# Frame kit for a 10-inch hexacopter

**Who needs it and why**
- Small workshops that build and repair their own camera-piloted six-rotor load carriers.
- They want a bare frame with its fasteners, and fit their own motors, electronics and batteries.

**Loads**
- Thrust: 30 N at each motor.
- Landing: 45 N on any foot.
- Payload: 3 kg under the belly, in turns of up to 2 g.
- Three batteries, each up to 165 x 60 mm and each loading the frame with 25 N in such a turn.

**What it must fit**
- 10-inch (254 mm) propellers, with at least 10 mm between neighbouring discs.
- Motors with four M3 screws on circles of 16 to 19 mm and an 8 mm shaft clearance.
- Three electronics stacks in a row along the direction of flight, each up to 36 x 36 x 30 mm, on the 30.5 mm M3 pattern.
- A forward camera bracket with two M3 screws 30.5 mm apart.
- Battery leads with XT90 plugs fitted, which need a 25 mm opening.

**Size and mass**
- At most 650 mm across the arm tips, so that it travels ready built with its propellers off.
- Bare frame at most 1.4 kg.
- At least 115 mm free height under the belly.
- Stands loaded on a 15° slope.

**Use and service**
- Outdoors, -10 to 40 °C, with light rain and grit.
- A bent arm can be changed in the field with hand tools in 20 minutes, wiring aside.

**Volume and cost**
- 200 kits a year.
- Works cost of at most 180 dollars a kit, including its share of tooling.
- Processes and suppliers are open.

# The design

**Where the six motors go**

With six arms at 60°, neighbouring motors stand as far apart as each stands from the centre. The propellers and their gap need 264 mm. I put the motor seats at a radius of 274 mm.

The tips then span 585 mm over the end plugs. That is inside the 650 mm limit, so the arms don't need to fold. Six hinges and latches would add cost, mass and play for a smaller package that nobody asks for.

The arms rise 6° toward their tips. This lifts the motor seats by 158 x sin 6° = 16.5 mm and moves the propellers up, away from the forward camera's view. The lean costs 0.5% of the lift. It also brings a propeller 30 mm above its seat about 3 mm inward, which leaves 17 mm between discs.

**Aluminium or carbon**

Carbon tube and plate would be lighter, but the frame comes to an estimated 1.2 kg without them. The cost limit therefore decides for stock aluminium tube and laser-cut sheet.

**An arm that takes the motor directly**

The arm is 20 x 20 x 1 mm 6063-T6 tube, 215 mm long. The motor pattern sets its width. A diagonal slot for M3 screws on a 19 mm circle reaches 8.3 mm from the arm's middle, so it would break out of the side of a 16 mm tube. In this one it stays within the 18 mm bore.

Bending is mild. The weakest loaded section is at the first cross hole, 150 mm from the motor: 30 N x 150 mm on about 417 mm³ gives 11 MPa, against a yield of about 170 MPa.

The motor screws are the harder load. At 0.5 N m each pulls about 0.5 / (0.2 x 0.003) = 830 N, and four would crush the hollow tube. A turned 6061-T6 sleeve stands between the walls and takes the 3.3 kN. At 10 mm across, with a 0.3 mm chamfer, its foot would bear on only 19 mm² and bring the tube's wall to about its yield. So it is 10.6 mm across with a 0.1 mm chamfer, which gives 35 mm² and about 95 MPa. That leaves 0.8 mm of plug between the sleeve and the screws' notches, and I go no thinner. A moulded plug carries the sleeve and closes the tube. A nylon sleeve would creep and let the screws go slack.

**Holding the root without play**

Two M3 bolts in 3.4 mm clearance holes, 27 mm apart, would let the motor rock by more than 2 mm. I clamp the tube instead, between a saddle and a cap with a 0.5 mm slit between them. Two root screws per arm close the clamp.

Thrust puts 30 N x 178.5 mm = 5.4 N m on the middle of the clamp. Spread over its 41 mm length, that is a pair of forces of about 200 N, 27 mm apart. The screws give 2 x 420 N at 0.25 N m, which keeps the clamp shut along its whole length up to 840 x 41 / 6 = 5.7 N m. That is only 6% more than the load, on an assumed friction, and creep in the nylon will use it up. Before release the clamp needs more length or preload, sized on what the screws still hold after creep at 40 °C. Sideways the seat is 0.3 mm wider than the tube, so within that play only the clamp's friction holds it. A peg in the saddle enters the tube's wall, sets its radius and keeps it from sliding out.

**The hub**

Two 2 mm plates of 5052-H32 stand 35 mm apart. The gap takes the 30 mm stacks and the sloping tube, and leaves 3.1 mm of cap between tube and belly plate at the inner end. The three board patterns are 83 mm apart, so a grommet with a 25 mm bore fits between 36 mm boards for the battery plugs.

The plates are screwed to sixteen metal posts: two per arm, and a third where a leg adds its load. The posts pass through the saddles and caps, so the plate screws clamp on metal and not on nylon.

**Three batteries**

Three packs side by side under the belly would take 180 mm of its 236 mm width and leave little room for payload. One hangs there on a strap. The other two lie on decks above the top plate, raised so that straps pass beneath and the screw heads stay clear.

**Four legs**

Six legs would add about 110 g. Four, on the diagonal arms, are enough. They lean out by 12°, and their feet reach 85 mm to each side of the centre line. With the loaded craft's centre of mass taken at 190 mm above the ground, it tips at atan(85/190) = 24°.

Each leg is 20 x 10 x 1.5 mm tube, as wide as the arm, so two flat cheeks bolt across both. All six arms are drilled for cheeks, which makes one spare arm fit anywhere. The cross bolts sit close to the motor-side wall and leave 13 mm of the bore free for the motor leads.

**Processes at 200 kits a year**

Saddles, caps and plugs are needed 1,200 times a year each. I estimate about 2.5 dollars apiece moulded in PA6-GF30, with the tool's share, against about 6 to 12 printed. So they are moulded, with draft, cored walls and no side slides. Plates, decks and cheeks are laser-cut flat, without bends. Arms and legs are sawn and drilled in jigs, and the arms' slots and notches are milled. Posts, screws, nuts, inserts, standoffs, grommets and rubber strips are bought.

**Leads**

Three motor leads enter each arm through a grommet 35 mm inboard of the motor, pass the cross bolts in sleeving and leave at the open root inside the hub.

**Assembly and service**

The saddles go onto the top plate, then the posts and decks. Each arm is built aside with its plug and sleeve and, on the diagonals, its leg. It is laid on its peg, and its cap slides down the posts. The belly plate closes the hub. With the frame on its feet, the root screws are drawn shut from above, and they can be retightened there with the batteries off.

An arm can't lift off its peg while the belly plate is on. Changing one means undoing sixteen plate screws and two root screws. The motor then moves to the new arm with its four screws, and on a diagonal arm the leg and its cheeks move too, with two bolts.

**Check against the brief**

*Fit.* Propeller gap: met, 17 mm. Motor, board and camera patterns: met. Stack room: met, with 35 mm between the plates and about 4 mm from a 36 mm board to the nearest saddle. Plug opening: met, 25 mm. Batteries: met on the decks, where a full-size pack overhangs by 12.5 mm at each end. Under the belly such a pack overlaps two screw heads, which stand 2.4 mm high. Two self-adhesive rubber strips, 140 x 10 x 3 mm, are therefore packed with the kit. Stuck lengthwise between the board holes and the strap slots, they hold the pack clear.

*Size.* Span: met, 585 mm. Free height: met, 130 mm below the screw heads. Slope: met by calculation, 24°. Mass: met on the estimate of 1.2 kg, to be confirmed by weighing.

*Loads.* Thrust: met in the tube's bending. The nylon clamp has too little in hand for creep; once lengthened or drawn tighter, it is to be tested at 40 °C, and so is the tube's wall under the motor sleeve's foot, where the screws' 3.3 kN on 35 mm² comes to about 95 MPa, against a yield of about 170 MPa. A wall that gives there lets a motor work loose in flight. Landing: to be tested. The leg sees only about 5 MPa, but play in the 3.1 mm bolt holes can let a foot slip by about 3 mm. Payload and all three batteries: to be tested. Spread evenly, the 84 N under the belly would put about 8 MPa into a solid plate, and the windows raise that.

*Use.* Rain, grit and temperature: to be tested. Arm change in 20 minutes: to be tested, and the eighteen screws at the hub are the price of closing it.

*Cost.* Not costed: the kit has yet to be priced piece by piece, with its share of tooling, against the 180 dollars. Stock tube, flat sheet, shared mouldings and bought hardware serve it.

*Weak spot that stays open.* The root clamp bears on nylon and needs retightening. How often isn't known yet, and the buyer has still to be asked whether that suits.

*Weak spots I accept.* The sleeves must be faced to the bore of each batch of tube. The buyer must keep to 0.5 N m, with washers, on the motor screws.

design.py (build123d, millimetres) builds the pieces and their assembly, and ends with product, the parts list, where each made piece names the folder of its shop programs. Its other words: bodies: what moves as one, the first standing still; joins: how the copies of a body hold; joints: a tree, each at 0 in the pose drawn; order: each copy with the way it comes from, and how far; yearly: how many are made in a year; spec: the ratings, loads, sizes and flows of such a product; tools: tool points with their payload.

FILE: design.py
"""Frame kit for a 10-inch hexacopter, lying on its back: belly plate and legs up, motor seats down.

It is sold bare and doesn't fold: it has no joints, drives or cables. +x is the direction of flight.
"""
from math import cos, radians, sin, tan

from build123d import *


# Layout
ARM_ANGLES = (30, 90, 150, 210, 270, 330)
LEG_ANGLES = (30, 150, 210, 330)
DIHEDRAL = 6  # the arms rise toward their tips in flight
LEG_SPLAY = 12  # from upright
RIM_R = 118  # centre to the end of a plate's lobe
HUB_GAP = 35

# M3 fasteners; pan and button heads as (across, high)
M3, M3_PITCH, M3_CLEAR, M3_CLOSE = 3, 0.5, 3.4, 3.1
HUB_HEAD = (6, 2.4)  # DIN 7985
HUB_SCREW_L, ROOT_SCREW_L = 8, 35
PAN_HEAD, CHEEK_SCREW_L = (5.6, 2.4), 30  # ISO 7045
BUTTON_HEAD, DECK_SCREW_L = (5.7, 1.65), 6  # ISO 7380
NUT_AF, NUT_HEX_H, NUT_H, NUT_COLLAR = 5.5, 2.4, 4, 5.2  # ISO 10511
POST_AF, POST_THREAD, POST_LEAD = 5, 10, 0.3  # hexagon spacer between the plates, tapped at both ends
INSERT_D, INSERT_L = 4, 8  # heat-set, for a hole of 4; drawn without the knurl that melts into it
STANDOFF_D, STANDOFF_L = 4.2, 8  # self-clinching, drawn without its sunk head

# Arm
TUBE = 20  # arm and leg tubes are drawn with sharp corners
ARM_WALL = 1
ARM_OUT = 173  # beyond the rim
ARM_IN = 42  # inside the rim
ARM_L = ARM_IN + ARM_OUT
MOTOR_END = 15  # motor centre to the tube's end
MOTOR_X = ARM_L - MOTOR_END
SHAFT_HOLE = 8
MOTOR_CIRCLES = (16, 19)  # M3 motor seat, for bolt circles of 16 to 19
MOTOR_SLOT_W = 3.2
MOTOR_SLOT_ANGLES = (45, 135, 225, 315)
PEG_HOLE = 4  # in the motor-side wall, for the saddle's peg
CHEEK_BOLTS = (8, 32)  # along the arm from the rim; the legless arms are drilled too, so that any can take a leg
CROSS_Z = -5.5  # the motor-side wall takes these bolts' clamp edge-on; the motor leads pass on the belly side, in sleeving
# Grommets as (across, hole, bore, lip)
GROMMET = (12, 9, 6, 1.5)  # for the motor's leads
LEAD_GROMMET = (35, 30, 25, 2)  # passes a battery's XT90 plug
WIRE_HOLE, WIRE_X = GROMMET[1], MOTOR_X - 35

# Motor sleeve: it stands between the two walls and bears the motor screws' clamp, its head right beside their shanks
SLEEVE_L = TUBE - 2 * ARM_WALL  # faced to the bore of each batch of tube, half at each end
SLEEVE_D, SLEEVE_HEAD_D, SLEEVE_HEAD_H, SLEEVE_CHAMFER = 10.6, 12.4, 2, 0.1  # a small chamfer, as the foot bears inside it

# End plug: it closes the arm and carries the motor sleeve
PLUG_FLANGE = 1.5
PLUG_PLAY = 0.25  # all round in the tube's raw bore; only the sleeve touches the two walls
PLUG_CORE, PLUG_BACK = SLEEVE_L - 2 * PLUG_PLAY, 8.5  # its section, and its reach past the motor centre
PLUG_BORE, PLUG_SEAT, PLUG_RECESS = SLEEVE_D - 0.05, 5, 14  # a press fit for the sleeve, and room for its head
PLUG_SHOULDER = SLEEVE_L - SLEEVE_HEAD_H - PLUG_PLAY  # the sleeve's head stops here, with its foot proud of the plug
PLUG_NOTCH_W, PLUG_LEAD = 3.6, 0.5
KEY_W, KEY_L, KEY_H, KEY_PLAY = 4, 3, 0.9, 0.3  # a notch in the motor-side wall lets the plug home one way only
FINGER_W, FINGER_T, FINGER_TIP, FINGER_GAP = 5, 1.2, 2.5, 0.2  # springy, clear of the motor-side wall
CATCH_BACK, CATCH_W = 25, 3.2  # a slot across the wall, behind the motor centre; a pin through it frees the plug
BARB_L, BARB_H, BARB_LAND = 2.9, 0.8, 0.5  # its height is what enters the wall
BARB_PLAY = 0.4  # to the slot's edge, with the flange home on the sawn end

# Leg and cheek
LEG_DEPTH, LEG_WALL, LEG_L = 10, 1.5, 145
LEG_SEAT = 8  # middle of the root, along the arm from the rim
LEG_MITRE = LEG_SPLAY - DIHEDRAL
LEG_BOLTS = (5, 20)  # along the leg from its root; close holes in leg, cheek and arm keep the leg's angle
CHEEK_T = 2.5
CHEEK_END = 37  # along the arm from the rim
CHEEK_W, CHEEK_RISE, CHEEK_R = 12, 25, 1.5  # the tongue beside the leg

# Plates
PLATE_T = 2
LOBE_W = 38
KNEES = ((34, 98.5), (75, 74.5))  # the scallop beside a legless arm
KNEE_R, CORNER_R = 25, 1.5
NOTCH_X = 105.5  # root of a tab
TAB_W, BELLY_TAB_X, TOP_TAB_X = 55, 132, 128
SADDLE_BOLT_R = (84, 111)
SADDLE_BOLT_SPAN = 29
CENTRE_LINE_R = 56  # a spare hole behind each legless arm
WINDOW_L, WINDOW_W, WINDOW_PITCH, WINDOW_R = 22, 28, 41.5, 1
SLANT_WINDOW, SLANT_R = ((8.5, 48), (19, 42), (37, 42), (57, 70), (23, 70)), 3
STRAP_L, STRAP_W, STRAP_Y = 29, 6, 32
STACK = 30.5  # standard flight-stack pattern, M3
STACK_X = (-2 * WINDOW_PITCH, 0, 2 * WINDOW_PITCH)
CAMERA_X = 123
SPARE_HOLE = 3
SPARE_HOLES = ((-63, 5), (-50.5, 18), (-58, 30), (-26.5, 31.5), (-5, -24.5), (-32.5, -26), (-63, -26),
               (-51, -38), (-58, -50), (-66, -63), (-43, -77), (-67, 42))
LEAD_X = (-WINDOW_PITCH, WINDOW_PITCH)  # the battery leads enter the top plate in the lane between the packs
TOP_WINDOW, TOP_WINDOW_AT = (35, 23), (36, 59.5)  # they lighten the top plate under the decks

# Saddle and cap: a split clamp round the arm, which two root screws draw shut from outside the top plate.
SADDLE_L, SADDLE_R = 41, 1.5
SEAT_W, SEAT_LEAD = TUBE + 0.3, 0.5
CAP_H, SLIT = 10, 0.5
SADDLE_H = HUB_GAP - CAP_H - SLIT
ROOT_R, CLAMP_R = SADDLE_BOLT_R[0], RIM_R - SADDLE_L / 2
POST_SEAT = POST_AF + 0.2
PEG_D, PEG_H = PEG_HOLE - 0.3, 2  # it sets the arm's radius and keeps it from sliding out
PIP_D, PIP_H, PIP_R = M3_CLEAR - 0.3, 1.6, 104  # pips locate saddle and cap in holes of the plates
WALL, RIB, DRAFT = 2, 1.2, 1
END_CELL, FLANK_CELL, CELL_R, FLOOR_R = 9, 4.4, 1, 0.5
MID_CELL = SADDLE_L - 2 * (WALL + END_CELL + RIB)
CELL_ROWS = ((RIM_R - SADDLE_L + WALL + END_CELL / 2, END_CELL), (CLAMP_R, MID_CELL),  # radius and length, from the root outward
             (RIM_R - WALL - END_CELL / 2, END_CELL))
BOSS_CELL = (MID_CELL - INSERT_D) / 2 - WALL
BOSS_ROWS = tuple((CLAMP_R + side * (MID_CELL - BOSS_CELL) / 2, BOSS_CELL) for side in (-1, 1))  # beside the cap's inserts
ROOF_ROWS = ((CLAMP_R, BOSS_CELL), BOSS_ROWS[1], CELL_ROWS[2])  # ribs between them carry the clamp across the tube
SEAT_CELLS, ROOF_CELLS = (8.5, 7, 6), (2.5, 3.5, 4.5)  # depths of the rows behind the seat, in saddle and cap

# Decks on the top plate for the second and third battery, up to 165 x 60, clear of all screw heads
DECK_PITCH_X, DECK_PITCH_Y, DECK_Y = 52, 62, 59
DECK_L, DECK_END_W, DECK_EDGE, DECK_R = 140, 45, 6.5, 4  # its outer corners are cut back along the plate's edge
TIE_L, TIE_W, TIE_PITCH = 26, 5, 52
DECK_WINDOW, END_WINDOW = (54, 38), ((33, -32), (64, -32), (64, 4), (33, 26))
DRIVER_ROOM = 10  # round the root screws beside a deck

# Heights: the frame rests on the flanges of its six plugs
ARM_Z = (ARM_OUT + PLUG_FLANGE) * sin(radians(DIHEDRAL)) + TUBE / 2 * cos(radians(DIHEDRAL))  # axis at the rim
HUB_Z = ARM_Z - HUB_GAP / 2  # inner face of the top plate
BELLY_Z = HUB_Z + HUB_GAP


def turned(x, y, angle):
    c, s = cos(radians(angle)), sin(radians(angle))
    return x * c - y * s, x * s + y * c


def quartered(points):
    """A quarter's points, mirrored about both axes into a closed ring."""
    half = [*points, *((-x, y) for x, y in reversed(points))]
    return [*half, *((-x, -y) for x, y in half)]


def on_leg(along, across=0):
    """A point of the leg in the arm's side view, from the rim."""
    x, y = turned(across, along, -LEG_MITRE)
    return LEG_SEAT + x, TUBE / 2 + y


def over_peg(z):
    """Where the axis of the saddle's peg passes that height in the arm, along it from the rim."""
    return (ROOT_R - RIM_R - z * sin(radians(DIHEDRAL))) / cos(radians(DIHEDRAL))


SADDLE_HOLES = [(r, side * SADDLE_BOLT_SPAN / 2) for r in SADDLE_BOLT_R for side in (-1, 1)]
THIRD_POST, CAP_PIP, *RIM_POSTS = SADDLE_HOLES
SADDLE_PIPS = [CAP_PIP, (PIP_R, -SADDLE_BOLT_SPAN / 2)]
CLAMP_HOLES = [(CLAMP_R, side * SADDLE_BOLT_SPAN / 2) for side in (-1, 1)]
# Two posts at the rim of each arm, and a third where a leg adds its landing load
HUB_POSTS = [*((a, hole) for a in ARM_ANGLES for hole in RIM_POSTS), *((a, THIRD_POST) for a in LEG_ANGLES)]
ROOT_SCREWS = [(a, hole) for a in ARM_ANGLES for hole in CLAMP_HOLES]
CHEEK_HOLES = [*((x, CROSS_Z) for x in CHEEK_BOLTS), *(on_leg(s) for s in LEG_BOLTS)]
CROSS_HOLES_X = [ARM_IN + x for x in CHEEK_BOLTS]
PEG_X = ARM_IN + over_peg((ARM_WALL - TUBE) / 2)
DECK_SCREWS = [(i * DECK_PITCH_X / 2, side * DECK_Y + j * DECK_PITCH_Y / 2)
               for side in (1, -1) for i in (1, -1) for j in (1, -1)]
UPRIGHT = (Align.CENTER, Align.CENTER, Align.MIN)


def make_arm():
    with BuildPart() as arm:
        with BuildSketch(Plane.YZ):
            Rectangle(TUBE, TUBE)
            Rectangle(TUBE - 2 * ARM_WALL, TUBE - 2 * ARM_WALL, mode=Mode.SUBTRACT)
        extrude(amount=ARM_L)
        # Motor seat, through both walls
        with BuildSketch(Plane.XY.shift_origin((MOTOR_X, 0, 0))):
            Circle(SHAFT_HOLE / 2)
            with PolarLocations(sum(MOTOR_CIRCLES) / 4, len(MOTOR_SLOT_ANGLES), MOTOR_SLOT_ANGLES[0]):
                SlotCenterToCenter((MOTOR_CIRCLES[1] - MOTOR_CIRCLES[0]) / 2, MOTOR_SLOT_W)
        extrude(amount=TUBE, both=True, mode=Mode.SUBTRACT)
        with BuildSketch(), Locations((WIRE_X, 0)):
            Circle(WIRE_HOLE / 2)
        extrude(amount=-TUBE, mode=Mode.SUBTRACT)
        with BuildSketch(), Locations((MOTOR_X - CATCH_BACK, 0)):
            SlotCenterToCenter(FINGER_W, CATCH_W, rotation=90)
        extrude(amount=-TUBE, mode=Mode.SUBTRACT)
        with BuildSketch(), Locations((ARM_L, 0)):
            SlotOverall(2 * KEY_L, KEY_W)
        extrude(amount=-TUBE, mode=Mode.SUBTRACT)
        with BuildSketch(), Locations((PEG_X, 0)):
            Circle(PEG_HOLE / 2)
        extrude(amount=-TUBE, mode=Mode.SUBTRACT)
        with BuildSketch(Plane.XZ), Locations(*((x, CROSS_Z) for x in CROSS_HOLES_X)):
            Circle(M3_CLOSE / 2)
        extrude(amount=TUBE, both=True, mode=Mode.SUBTRACT)
    return arm.part


def make_leg():
    with BuildPart() as leg:
        with BuildSketch(Plane.XY.offset(-LEG_DEPTH)):
            Rectangle(LEG_DEPTH, TUBE)
            Rectangle(LEG_DEPTH - 2 * LEG_WALL, TUBE - 2 * LEG_WALL, mode=Mode.SUBTRACT)
        extrude(amount=LEG_L + LEG_DEPTH)
        # The mitred root bears on the arm
        split(bisect_by=Plane.XY.rotated((0, -LEG_MITRE, 0)), keep=Keep.TOP)
        with BuildSketch(Plane.XZ), Locations(*((0, s) for s in LEG_BOLTS)):
            Circle(M3_CLOSE / 2)
        extrude(amount=TUBE, both=True, mode=Mode.SUBTRACT)
    return leg.part


def make_leg_cheek():
    heel, toe = (LEG_SEAT + side * CHEEK_W / 2 / cos(radians(LEG_MITRE)) for side in (-1, 1))
    with BuildPart() as cheek:
        with BuildSketch() as outline:
            Polygon((heel, -TUBE / 2), (CHEEK_END, -TUBE / 2), (CHEEK_END, TUBE / 2), (toe, TUBE / 2),
                    on_leg(CHEEK_RISE, CHEEK_W / 2), on_leg(CHEEK_RISE, -CHEEK_W / 2), (heel, TUBE / 2), align=None)
            fillet(outline.vertices(), CHEEK_R)
            with Locations(*CHEEK_HOLES):
                Circle(M3_CLOSE / 2, mode=Mode.SUBTRACT)
        extrude(amount=CHEEK_T)
    return cheek.part


def plate_blank(tab_x):
    """What both plates share: six lobes, two tabs, the saddle holes, and three board patterns round their windows."""
    lobe = [turned(RIM_R, side * LOBE_W / 2, LEG_ANGLES[0]) for side in (-1, 1)]
    corners = [(tab_x, TAB_W / 2), (NOTCH_X, TAB_W / 2), *lobe, *reversed(KNEES), (LOBE_W / 2, RIM_R)]
    with BuildSketch() as blank:
        Polygon(*quartered(corners), align=None)
        for points, radius in ((KNEES, KNEE_R), ([c for c in corners if c not in KNEES], CORNER_R)):
            fillet([blank.vertices().sort_by_distance((*p, 0))[0] for p in quartered(points)], radius)
        with Locations(*((x, 0) for x in STACK_X)):
            RectangleRounded(WINDOW_L, WINDOW_W, WINDOW_R, mode=Mode.SUBTRACT)
        with PolarLocations(0, len(ARM_ANGLES), ARM_ANGLES[0]), Locations(*SADDLE_HOLES):
            Circle(M3_CLEAR / 2, mode=Mode.SUBTRACT)
        with Locations(*((x, 0) for x in STACK_X)), GridLocations(STACK, STACK, 2, 2):
            Circle(M3_CLEAR / 2, mode=Mode.SUBTRACT)
    return blank.sketch


def make_belly_plate():
    blank = plate_blank(BELLY_TAB_X)
    with BuildPart() as plate:
        extrude(blank, amount=PLATE_T)
        with BuildSketch() as slanted:
            Polygon(*SLANT_WINDOW, align=None)
            fillet(slanted.vertices(), SLANT_R)
            mirror(about=Plane.YZ)
            mirror(about=Plane.XZ)
        extrude(amount=PLATE_T, both=True, mode=Mode.SUBTRACT)
        with BuildSketch():
            # Two more windows make a row of five
            with GridLocations(2 * WINDOW_PITCH, 0, 2, 1):
                RectangleRounded(WINDOW_L, WINDOW_W, WINDOW_R)
            # Slots for the strap of the belly battery
            with GridLocations(0, 2 * STRAP_Y, 1, 2):
                RectangleRounded(STRAP_L, STRAP_W, WINDOW_R)
            # Camera bracket on the front tab
            with Locations((CAMERA_X, 0)), GridLocations(0, STACK, 1, 2):
                Circle(M3_CLEAR / 2)
            # Spare holes for ties and payload
            with PolarLocations(SADDLE_BOLT_R[0], len(ARM_ANGLES), ARM_ANGLES[0]):
                Circle(SPARE_HOLE / 2)
            with Locations((0, CENTRE_LINE_R), (0, -CENTRE_LINE_R), *SPARE_HOLES):
                Circle(SPARE_HOLE / 2)
        extrude(amount=PLATE_T, mode=Mode.SUBTRACT)
    return plate.part


def make_top_plate():
    blank = plate_blank(TOP_TAB_X)
    with BuildPart() as plate:
        extrude(blank, amount=PLATE_T)
        with BuildSketch():
            with Locations(*quartered([TOP_WINDOW_AT])):
                RectangleRounded(*TOP_WINDOW, DECK_R)
            with Locations(*((x, 0) for x in LEAD_X)):
                Circle(LEAD_GROMMET[1] / 2)
            with PolarLocations(0, len(ARM_ANGLES), ARM_ANGLES[0]), Locations(*CLAMP_HOLES, SADDLE_PIPS[1]):
                Circle(M3_CLEAR / 2)
            with Locations(*DECK_SCREWS):
                Circle(M3_CLEAR / 2)
        extrude(amount=PLATE_T, mode=Mode.SUBTRACT)
    return plate.part


def cell(length, width, depth):
    """A drafted pocket with a rounded floor, open at z = 0."""
    with BuildPart() as pocket:
        with BuildSketch():
            RectangleRounded(length, width, CELL_R)
        extrude(amount=depth)
        draft(pocket.faces().sort_by(Axis.Z)[1:-1], Plane.XY, DRAFT / 2)
        fillet(pocket.faces().sort_by(Axis.Z)[-1].edges(), FLOOR_R)
    return pocket.part


def pin(across, high):
    """A drafted peg or pip with a lead-in, standing on z = 0."""
    with BuildPart() as stud:
        Cone(across / 2, across / 2 - high * tan(radians(DRAFT / 2)), high, align=UPRIGHT)
        chamfer(stud.edges().group_by(Axis.Z)[-1], SEAT_LEAD)
    return stud.part


def clamp_block(height, way, rows):
    """The outside of a saddle (way 1) or cap (way -1), rising from its plate at z = 0. x is the hub's radius."""
    cells = [(x, side * SADDLE_BOLT_SPAN / 2, length) for x, length in rows for side in (-1, 1)]
    cells.append((CELL_ROWS[0][0], way * CAP_PIP[1], END_CELL))
    pockets = [(x, y, cell(length, FLANK_CELL, height - WALL)) for x, y, length in cells]
    posts = [(x, way * y) for x, y in (THIRD_POST, *RIM_POSTS)]
    with BuildPart() as block:
        with BuildSketch(), Locations((CLAMP_R, 0)):
            RectangleRounded(SADDLE_L, LOBE_W, SADDLE_R)
        extrude(amount=height, taper=DRAFT)
        # Sloping seat for the 20 x 20 tube
        axis = Pos(RIM_R, 0, HUB_GAP / 2) * Rot(0, way * DIHEDRAL, 0)
        top = SEAT_W / 2 + HUB_GAP * tan(radians(DRAFT))
        with BuildSketch(Plane(axis * Plane.YZ.location)):
            Polygon((-SEAT_W / 2, -TUBE / 2), (SEAT_W / 2, -TUBE / 2), (top, HUB_GAP - TUBE / 2),
                    (-top, HUB_GAP - TUBE / 2), align=None)
        extrude(amount=2 * SADDLE_L, both=True, mode=Mode.SUBTRACT)
        mouth = block.edges().group_by(Axis.Z)[-1].sort_by(lambda edge: abs(edge.center().Y))[:2]
        chamfer(mouth, SEAT_LEAD)
        # Hexagon bores keep the posts from turning, and widen toward the slit
        with BuildSketch(Plane.XY.offset(height)), Locations(*posts):
            RegularPolygon(POST_SEAT / 2 + height * tan(radians(DRAFT / 2)), 6, major_radius=False)
        extrude(amount=-height, taper=DRAFT / 2, mode=Mode.SUBTRACT)
        chamfer([edge for face in block.faces().group_by(Axis.Z)[-1] for wire in face.inner_wires()
                 for edge in wire.edges()], POST_LEAD)
        # The rest of the flanks is cored from the slit
        for x, y, pocket in pockets:
            with Locations((x, y, height)):
                add(pocket, rotation=(180, 0, 0), mode=Mode.SUBTRACT)
    return block.part


def clamp_half(block, rows, depths, hole, depth, pips):
    """The block, cored out behind its seat, with two holes for the root screws and the pips that enter its plate."""
    cells = [(x, cell(length, SEAT_W, deep)) for (x, length), deep in zip(rows, depths)]
    pip = pin(PIP_D, PIP_H)
    with BuildPart() as half:
        add(block)
        for x, pocket in cells:
            with Locations((x, 0)):
                add(pocket, mode=Mode.SUBTRACT)
        with Locations(*CLAMP_HOLES):
            Cone(hole / 2, hole / 2 - depth * tan(radians(DRAFT / 2)), depth, align=UPRIGHT, mode=Mode.SUBTRACT)
        with Locations(*pips):
            add(pip, rotation=(180, 0, 0))
    return half.part


def saddle_block():
    block, peg = clamp_block(SADDLE_H, 1, CELL_ROWS[1:2]), pin(PEG_D, PEG_H + ARM_WALL)
    floor = HUB_GAP / 2 + (RIM_R - ROOT_R) * tan(radians(DIHEDRAL)) - TUBE / 2 / cos(radians(DIHEDRAL))
    with BuildPart() as saddle:
        add(block)
        with Locations((ROOT_R, 0, floor - ARM_WALL)):
            add(peg)
    return saddle.part


def cap_block():
    return clamp_block(CAP_H, -1, BOSS_ROWS)


def make_arm_saddle():
    return clamp_half(saddle_block(), CELL_ROWS, SEAT_CELLS, M3_CLEAR, WALL, SADDLE_PIPS)


def make_saddle_cap():
    return clamp_half(cap_block(), ROOF_ROWS, ROOF_CELLS, INSERT_D, CAP_H, [(CAP_PIP[0], -CAP_PIP[1])])


def plug_body():
    """The outside of the plug, about the motor's axis; z = 0 is the core's face toward the motor-side wall."""
    notch_r, front = MOTOR_CIRCLES[0] / 2, MOTOR_END + PLUG_FLANGE / 2
    near, far, wide = PLUG_RECESS / 2 + RIB, MOTOR_END - PLUG_LEAD, PLUG_CORE / 2 - WALL
    shoulder = (PLUG_NOTCH_W / 2 + WALL) / sin(radians(MOTOR_SLOT_ANGLES[0]))
    half = [(near, near - shoulder), (wide + shoulder, wide), (far, wide)]
    with BuildPart() as body:
        # Core, notched for the four motor screws, with a lead-in
        with BuildSketch() as plan:
            with Locations((-PLUG_BACK, 0)):
                Rectangle(PLUG_BACK + front, PLUG_CORE, align=(Align.MIN, Align.CENTER))
            with PolarLocations(notch_r + TUBE / 2, len(MOTOR_SLOT_ANGLES), MOTOR_SLOT_ANGLES[0]):
                SlotCenterToCenter(TUBE, PLUG_NOTCH_W, mode=Mode.SUBTRACT)
            fillet([v for v in plan.vertices() if notch_r + 1 < Vector(v).length < front], PLUG_LEAD)
        extrude(amount=PLUG_CORE, taper=DRAFT / 2)
        split(bisect_by=Plane((-PLUG_BACK, 0, PLUG_CORE - 2 * PLUG_LEAD), z_dir=(1, 0, -1)), keep=Keep.TOP)
        # Recess for the sleeve's head, and a cell behind the flange
        with BuildSketch(Plane.XY.offset(PLUG_CORE)):
            Circle(PLUG_RECESS / 2)
        extrude(amount=PLUG_SHOULDER - PLUG_CORE, taper=DRAFT, mode=Mode.SUBTRACT)
        with BuildSketch(Plane.XY.offset(PLUG_CORE)) as hollow:
            Polygon(*((x, -y) for x, y in half), *reversed(half), align=None)
            fillet(hollow.vertices(), FLOOR_R)
        extrude(amount=WALL - PLUG_CORE, taper=DRAFT / 2, mode=Mode.SUBTRACT)
        # Flange
        with BuildSketch() as flange, Locations((MOTOR_END + PLUG_FLANGE / 2, 0)):
            Rectangle(PLUG_FLANGE, TUBE)
        extrude(amount=TUBE - ARM_WALL - PLUG_PLAY, taper=DRAFT / 2)
        extrude(flange.sketch, amount=-ARM_WALL - PLUG_PLAY)
        # Finger, blended into the core
        tip, root, top = -CATCH_BACK - FINGER_TIP, -PLUG_BACK + PLUG_LEAD, FINGER_GAP + FINGER_T
        with BuildSketch(Plane.XZ) as finger:
            Polygon((tip, 0), (root, 0), (root, top + WALL), (root - WALL, top), (tip, top), align=None)
            fillet(finger.vertices().sort_by_distance((root - WALL, top, 0))[0], WALL)
        extrude(amount=FINGER_W / 2, both=True)
    return body.part


def make_end_plug():
    body = plug_body()
    with BuildPart() as plug:
        add(body)
        # The sleeve's seat is straight under its head, and drafted beyond
        Hole(PLUG_BORE / 2)
        relief = PLUG_SHOULDER - PLUG_SEAT
        Cone(PLUG_BORE / 2 + relief * tan(radians(DRAFT / 2)), PLUG_BORE / 2, relief, align=UPRIGHT, mode=Mode.SUBTRACT)
        with BuildSketch(), Locations((MOTOR_END, 0)):
            SlotOverall(2 * KEY_L - KEY_PLAY, KEY_W - KEY_PLAY)
            split(bisect_by=Plane.YZ.offset(MOTOR_END), keep=Keep.BOTTOM)
        extrude(amount=-KEY_H - PLUG_PLAY)
        # The finger stands off the wall; its barb is ramped on the leading side and square on the other
        with BuildSketch(), Locations((-PLUG_BACK, 0)):
            Rectangle(CATCH_BACK, TUBE, align=(Align.MAX, Align.CENTER))
        extrude(amount=FINGER_GAP, mode=Mode.SUBTRACT)
        catch, crest = -CATCH_BACK + CATCH_W / 2 - BARB_PLAY, -BARB_H - PLUG_PLAY
        with BuildSketch(Plane.XZ):
            Polygon((catch - BARB_L, FINGER_GAP), (catch - BARB_LAND, crest), (catch, crest), (catch, FINGER_GAP), align=None)
        extrude(amount=FINGER_W / 2, both=True)
    return plug.part


def make_motor_sleeve():
    with BuildPart() as sleeve:
        Cylinder(SLEEVE_D / 2, SLEEVE_L, align=UPRIGHT)
        with Locations((0, 0, SLEEVE_L - SLEEVE_HEAD_H)):
            Cylinder(SLEEVE_HEAD_D / 2, SLEEVE_HEAD_H, align=UPRIGHT)
        ends = sleeve.edges().filter_by(GeomType.CIRCLE).group_by(Axis.Z)
        chamfer(ends[0] + ends[-1], SLEEVE_CHAMFER)
        Hole(SHAFT_HOLE / 2)
    return sleeve.part


def make_battery_deck():
    """+y is outboard. Straps pass between it and the top plate; ties go through its slots."""
    side = DECK_PITCH_Y / 2 + DECK_EDGE
    half = [(DECK_L / 2, -side), (DECK_L / 2, DECK_END_W - side), (DECK_PITCH_X / 2 + DECK_R / 2, side)]
    with BuildPart() as deck:
        with BuildSketch() as outline:
            Polygon(*half, *((-x, y) for x, y in reversed(half)), align=None)
            with Locations((0, CLAMP_R - DECK_Y)):
                RectangleRounded(SADDLE_BOLT_SPAN + DRIVER_ROOM, DRIVER_ROOM, CORNER_R, mode=Mode.SUBTRACT)
            fillet([outline.vertices().sort_by_distance((i * x, y, 0))[0] for x, y in half for i in (-1, 1)], DECK_R)
            fillet(outline.vertices().sort_by_distance((0, side, 0)).filter_by(lambda v: abs(v.Y - side) < 0.01)[:2], CORNER_R)
            RectangleRounded(*DECK_WINDOW, DECK_R, mode=Mode.SUBTRACT)
            with GridLocations(0, TIE_PITCH, 1, 2):
                SlotOverall(TIE_L, TIE_W, mode=Mode.SUBTRACT)
            with GridLocations(DECK_PITCH_X, DECK_PITCH_Y, 2, 2):
                Circle(STANDOFF_D / 2, mode=Mode.SUBTRACT)
        extrude(amount=PLATE_T)
        with BuildSketch() as ends:
            Polygon(*END_WINDOW, align=None)
            fillet(ends.vertices(), DECK_R)
            mirror(about=Plane.YZ)
        extrude(amount=PLATE_T, both=True, mode=Mode.SUBTRACT)
    return deck.part


def make_grommet(size, sheet):
    across, hole, bore, lip = size
    with BuildPart() as grommet:
        with Locations((0, 0, -lip)):
            Cylinder(across / 2, sheet + 2 * lip, align=UPRIGHT)
        fillet(grommet.edges().filter_by(GeomType.CIRCLE), lip / 2)
        with BuildSketch():
            Circle(across)
            Circle(hole / 2, mode=Mode.SUBTRACT)
        extrude(amount=sheet, mode=Mode.SUBTRACT)
        Hole(bore / 2)
    return grommet.part


def make_screw(head, length, socket=False):
    """A round head with a cross recess, or with a hexagon socket."""
    across, high = head
    with BuildPart() as screw:
        Cylinder(across / 2, high, align=UPRIGHT)
        fillet(screw.edges().group_by(Axis.Z)[-1], 1.4)
        with BuildSketch(Plane.XY.offset(high)):
            if socket:
                RegularPolygon(M3 / 3, 6, major_radius=False)
            else:
                Rectangle(M3, M3 / 4)
                Rectangle(M3 / 4, M3)
        extrude(amount=-high / 2, mode=Mode.SUBTRACT)
        with BuildSketch():
            Circle(M3 / 2)
        extrude(amount=-length)
        chamfer(screw.edges().group_by(Axis.Z)[0], M3 / 10)
    return screw.part


def make_lock_nut():
    with BuildPart() as nut:
        Cylinder(NUT_COLLAR / 2, NUT_H, align=UPRIGHT)
        chamfer(nut.edges().group_by(Axis.Z)[-1], 0.4)
        with BuildSketch():
            RegularPolygon(NUT_AF / 2, 6, major_radius=False)
        extrude(amount=NUT_HEX_H)
        Hole(M3 / 2)
    return nut.part


def make_hub_post():
    with BuildPart() as post:
        with BuildSketch():
            RegularPolygon(POST_AF / 2, 6, major_radius=False)
        extrude(amount=HUB_GAP)
        with Locations((0, 0, 0), (0, 0, HUB_GAP - POST_THREAD)):
            Cylinder(M3 / 2, POST_THREAD, align=UPRIGHT, mode=Mode.SUBTRACT)
    return post.part


def make_insert():
    with BuildPart() as insert:
        with BuildSketch():
            Circle(INSERT_D / 2)
        extrude(amount=-INSERT_L)
        Hole(M3 / 2)
    return insert.part


def make_standoff():
    with BuildPart() as standoff:
        Cylinder(STANDOFF_D / 2, STANDOFF_L, align=UPRIGHT)
        Hole(M3 / 2)
    return standoff.part


def at_hub(angle, hole, z):
    """At a hole of that arm's saddle."""
    return Rot(0, 0, angle) * Pos(*hole, z)


def at_arm(angle):
    """On an arm's axis at the rim: x outward, z toward the belly."""
    return Rot(0, 0, angle) * Pos(RIM_R, 0, ARM_Z) * Rot(0, DIHEDRAL, 0)


def at_leg(angle):
    """At the middle of a leg's root, with z along the leg."""
    return at_arm(angle) * Pos(LEG_SEAT, 0, TUBE / 2) * Rot(0, LEG_MITRE, 0)


def crosswise(angle, x, z, y):
    """On a cross bolt of that arm, y from the arm's middle, with z pointing to the head's side."""
    return at_arm(angle) * Pos(x, y, z) * Rot(-90, 0, 0)


if __name__ == "__main__":
    arm, leg, cheek, plug, deck = make_arm(), make_leg(), make_leg_cheek(), make_end_plug(), make_battery_deck()
    saddle, cap, sleeve, post, insert = make_arm_saddle(), make_saddle_cap(), make_motor_sleeve(), make_hub_post(), make_insert()
    hub_screw, root_screw = make_screw(HUB_HEAD, HUB_SCREW_L), make_screw(HUB_HEAD, ROOT_SCREW_L)
    cheek_screw, deck_screw = make_screw(PAN_HEAD, CHEEK_SCREW_L), make_screw(BUTTON_HEAD, DECK_SCREW_L, socket=True)
    nut, standoff = make_lock_nut(), make_standoff()
    grommet, lead_grommet = make_grommet(GROMMET, ARM_WALL), make_grommet(LEAD_GROMMET, PLATE_T)
    flip, top_z, cheek_y = Rot(180, 0, 0), HUB_Z - PLATE_T, TUBE / 2 + CHEEK_T
    inner_wall = ARM_WALL - TUBE / 2
    assembly = Compound(children=[
        Pos(0, 0, top_z) * make_top_plate(),  # Top plate-1
        Pos(0, 0, BELLY_Z) * make_belly_plate(),  # Belly plate-1
        *[at_arm(a) * Pos(-ARM_IN, 0, 0) * arm for a in ARM_ANGLES],  # Arm
        *[at_arm(a) * Pos(MOTOR_X - ARM_IN, 0, inner_wall + PLUG_PLAY) * plug for a in ARM_ANGLES],  # End plug
        *[at_arm(a) * Pos(WIRE_X - ARM_IN, 0, -TUBE / 2) * grommet for a in ARM_ANGLES],  # Grommet
        *[at_arm(a) * Pos(MOTOR_X - ARM_IN, 0, inner_wall) * sleeve for a in ARM_ANGLES],  # Motor sleeve
        *[Rot(0, 0, a) * Pos(0, 0, HUB_Z) * saddle for a in ARM_ANGLES],  # Arm saddle
        *[Rot(0, 0, a) * Pos(0, 0, BELLY_Z) * flip * cap for a in ARM_ANGLES],  # Saddle cap
        *[at_hub(*at, BELLY_Z) * insert for at in ROOT_SCREWS],  # Insert
        *[at_hub(*at, top_z) * flip * root_screw for at in ROOT_SCREWS],  # Root screw
        *[at_leg(a) * leg for a in LEG_ANGLES],  # Leg
        *[at_arm(a) * Pos(0, y, 0) * Rot(90, 0, 0) * cheek for a in LEG_ANGLES for y in (cheek_y, -TUBE / 2)],  # Leg cheek
        *[crosswise(a, *hole, cheek_y) * cheek_screw for a in LEG_ANGLES for hole in CHEEK_HOLES],  # Cheek screw
        *[crosswise(a, *hole, -cheek_y) * flip * nut for a in LEG_ANGLES for hole in CHEEK_HOLES],  # Lock nut
        *[at_hub(*at, HUB_Z) * post for at in HUB_POSTS],  # Hub post
        *[at_hub(*at, BELLY_Z + PLATE_T) * hub_screw for at in HUB_POSTS],  # Hub screw
        *[at_hub(*at, top_z) * flip * hub_screw for at in HUB_POSTS],  # Hub screw
        *[Pos(x, 0, top_z) * lead_grommet for x in LEAD_X],  # Lead grommet
        *[Rot(0, 0, a) * Pos(0, DECK_Y, top_z - STANDOFF_L) * deck for a in (0, 180)],  # Battery deck
        *[Pos(*at, top_z - STANDOFF_L) * standoff for at in DECK_SCREWS],  # Standoff
        *[Pos(*at, HUB_Z) * deck_screw for at in DECK_SCREWS],  # Deck screw
    ])

UP, DOWN = (0, 0, 1), (0, 0, -1)
ARMS = range(1, len(ARM_ANGLES) + 1)
SHEET, TUBING, NYLON = "aluminium 5052-H32", "aluminium 6063-T6", "PA6-GF30"
HARD_SHEET = BAR = "aluminium 6061-T6"
BRIGHT, BLACK = "aluminium", "#1b2029 paint"
THRUST, LANDING, BATTERY = 30, 45, 25  # newtons: on each arm, on each foot, and of each battery in a turn at 2 g
PAYLOAD_KG = 3
PAYLOAD = 2 * 9.81 * PAYLOAD_KG


def copies(piece, first, count=1):
    return [f"{piece}-{first + k}" for k in range(count)]


def put(names, way, travel):
    return {"put": names, "from": list(way), "travel": travel}


def male_thread(length):
    return [{"male": True, "d": M3, "pitch": M3_PITCH, "from": [0, 0, 0], "to": [0, 0, -length]}]


def arm_steps(n, angle):
    """One arm is built aside, with its plug and its leg."""
    frame = Plane(at_arm(angle))
    out, side, up = frame.x_dir, frame.y_dir, frame.z_dir
    steps = [{"put": copies("Arm", n)},
             {"group": f"plug {n}", "steps": [{"put": copies("End plug", n)}, put(copies("Motor sleeve", n), up, 25)]},
             put([f"@plug {n}"], out, 50),
             put(copies("Grommet", n), -up, 10)]
    if angle in LEG_ANGLES:
        k, bolts = LEG_ANGLES.index(angle), len(CHEEK_HOLES)
        steps += [put(copies("Leg cheek", 2 * k + 1), side, 20),
                  put(copies("Cheek screw", bolts * k + 1, 2), side, 40),
                  put(copies("Leg", k + 1), up, 30),
                  put(copies("Cheek screw", bolts * k + 3, 2), side, 40),
                  put(copies("Leg cheek", 2 * k + 2), -side, 20),
                  put(copies("Lock nut", bolts * k + 1, bolts), -side, 15)]
    return steps


product = {
    "name": "10-inch aluminium hexacopter frame",
    "yearly": 200,
    "pieces": {  # the belly pack's two rubber strips are packed loose and not drawn
        "Top plate": {"folder": "top_plate", "material": SHEET, "finish": BLACK},
        "Belly plate": {"folder": "belly_plate", "material": SHEET, "finish": BLACK},
        "Battery deck": {"folder": "battery_deck", "material": SHEET, "finish": BLACK},
        "Arm": {"folder": "arm", "material": TUBING, "finish": BRIGHT},
        "Leg": {"folder": "leg", "material": TUBING, "finish": BRIGHT},
        "Leg cheek": {"folder": "leg_cheek", "material": HARD_SHEET, "finish": BRIGHT},
        "Motor sleeve": {"folder": "motor_sleeve", "material": BAR, "finish": BRIGHT},
        "Arm saddle": {"folder": "arm_saddle", "material": NYLON, "finish": "black plastic"},
        "Saddle cap": {"folder": "saddle_cap", "material": NYLON, "finish": "black plastic"},
        "End plug": {"folder": "end_plug", "material": NYLON, "finish": "black plastic"},
        "Grommet": {"bought": f"cable grommet {GROMMET[2]} x {GROMMET[1]}", "material": "rubber EPDM",
                    "finish": "black rubber", "grams": 0.3},
        "Lead grommet": {"bought": f"cable grommet {LEAD_GROMMET[2]} x {LEAD_GROMMET[1]}", "material": "rubber EPDM",
                         "finish": "black rubber", "grams": 2.5},
        "Hub post": {"bought": f"hexagon spacer M3x{HUB_GAP}, {POST_AF} across flats, tapped at both ends",
                     "material": "aluminium", "finish": "black anodised aluminium", "grams": 1.7,
                     "threads": [{"male": False, "d": M3, "pitch": M3_PITCH, "from": [0, 0, z], "to": [0, 0, z + way * POST_THREAD]}
                                 for z, way in ((0, 1), (HUB_GAP, -1))]},
        "Hub screw": {"bought": f"DIN 7985 pan head screw M3x{HUB_SCREW_L}", "material": "steel", "finish": "zinc steel",
                      "grams": 0.8, "threads": male_thread(HUB_SCREW_L)},
        "Root screw": {"bought": f"DIN 7985 pan head screw M3x{ROOT_SCREW_L}", "material": "steel", "finish": "zinc steel",
                       "grams": 2, "threads": male_thread(ROOT_SCREW_L)},
        "Insert": {"bought": f"INSERT M3x{INSERT_L}"},
        "Cheek screw": {"bought": f"ISO7045 M3x{CHEEK_SCREW_L}"},
        # Set with thread locker; an L-key reaches it between the plates
        "Deck screw": {"bought": f"ISO7380 M3x{DECK_SCREW_L}", "finish": "zinc steel"},
        "Lock nut": {"bought": "ISO10511 M3"},
        "Standoff": {"bought": f"STANDOFF M3x{STANDOFF_L}"},
    },
    "bodies": {"frame": []},
    # Hub screws (0.6 N m, on metal) and root screws (0.25 N m, 420 N each) run free in their threads, with thread locker.
    # Cheek screws get 0.5 N m on top of their lock nut's run-down torque. The buyer's motor screws take washers and 0.5 N m.
    "joins": [*([f"End plug-{n}", f"Arm-{n}", "snap"] for n in ARMS),
              *([f"Motor sleeve-{n}", f"End plug-{n}", "press"] for n in ARMS),
              *([f"Insert-{k + 1}", f"Saddle cap-{k // 2 + 1}", "press"] for k in range(len(ROOT_SCREWS))),
              *([grommet, "Top plate-1", "snap"] for grommet in copies("Lead grommet", 1, len(LEAD_X))),
              *([f"Grommet-{n}", f"Arm-{n}", "snap"] for n in ARMS),
              # The standoffs are clinched: the sheet flows into their groove
              *([f"Standoff-{k + 1}", f"Battery deck-{k // 4 + 1}", "press"] for k in range(len(DECK_SCREWS)))],
    "joints": [],  # the rotor axes come with the buyer's motors
    "tools": [{"on": "Belly plate-1", "at": [0, 0, BELLY_Z + PLATE_T], "payload_kg": PAYLOAD_KG}],
    "order": [
        {"put": ["Top plate-1"]},
        put(copies("Lead grommet", 1, len(LEAD_X)), DOWN, 10),
        # The saddles stand on their pips, and their posts are screwed to the top plate
        put(copies("Arm saddle", 1, len(ARMS)), UP, 15),
        put(copies("Hub post", 1, len(HUB_POSTS)), UP, 35),
        put(copies("Hub screw", len(HUB_POSTS) + 1, len(HUB_POSTS)), DOWN, 15),
        *({"group": f"deck {n}", "steps": [{"put": copies("Battery deck", n)}, put(copies("Standoff", 4 * n - 3, 4), DOWN, 10)]}
          for n in (1, 2)),
        *(put([f"@deck {n}"], DOWN, 15) for n in (1, 2)),
        put(copies("Deck screw", 1, len(DECK_SCREWS)), UP, 15),
        *({"group": f"arm {n}", "steps": arm_steps(n, angle)} for n, angle in zip(ARMS, ARM_ANGLES)),
        *({"group": f"cap {n}", "steps": [{"put": copies("Saddle cap", n)}, put(copies("Insert", 2 * n - 1, 2), UP, 15)]}
          for n in ARMS),
        # The hub stands on its decks; each arm lies on its peg with its tip on the bench, and its cap slides down the posts
        *(step for n in ARMS for step in (put([f"@arm {n}"], UP, 50), put([f"@cap {n}"], UP, 20))),
        put(["Belly plate-1"], UP, 160),
        put(copies("Hub screw", 1, len(HUB_POSTS)), UP, 15),
        # Turned onto its feet, the frame has its clamps drawn shut
        put(copies("Root screw", 1, len(ROOT_SCREWS)), DOWN, 45),
    ],
    "spec": {
        "grams": 1200,
        "size": [516, 585, 180],
        "mates": [["Belly plate-1", f"holes {STACK}"], ["Top plate-1", f"holes {STACK}"]],
        "loads": [*({"on": f"Arm-{n}", "newtons": THRUST, "way": list(-Plane(at_arm(a)).z_dir),
                     "at": list((at_arm(a) * Pos(MOTOR_X - ARM_IN, 0, -TUBE / 2)).position)} for n, a in zip(ARMS, ARM_ANGLES)),
                  *({"on": f"Leg-{n}", "newtons": LANDING, "way": DOWN,
                     "at": list((at_leg(a) * Pos(0, 0, LEG_L)).position)} for n, a in enumerate(LEG_ANGLES, 1)),
                  {"on": "Belly plate-1", "newtons": BATTERY + PAYLOAD, "way": UP},
                  *({"on": deck, "newtons": BATTERY, "way": UP} for deck in copies("Battery deck", 1, 2))],
    },
}
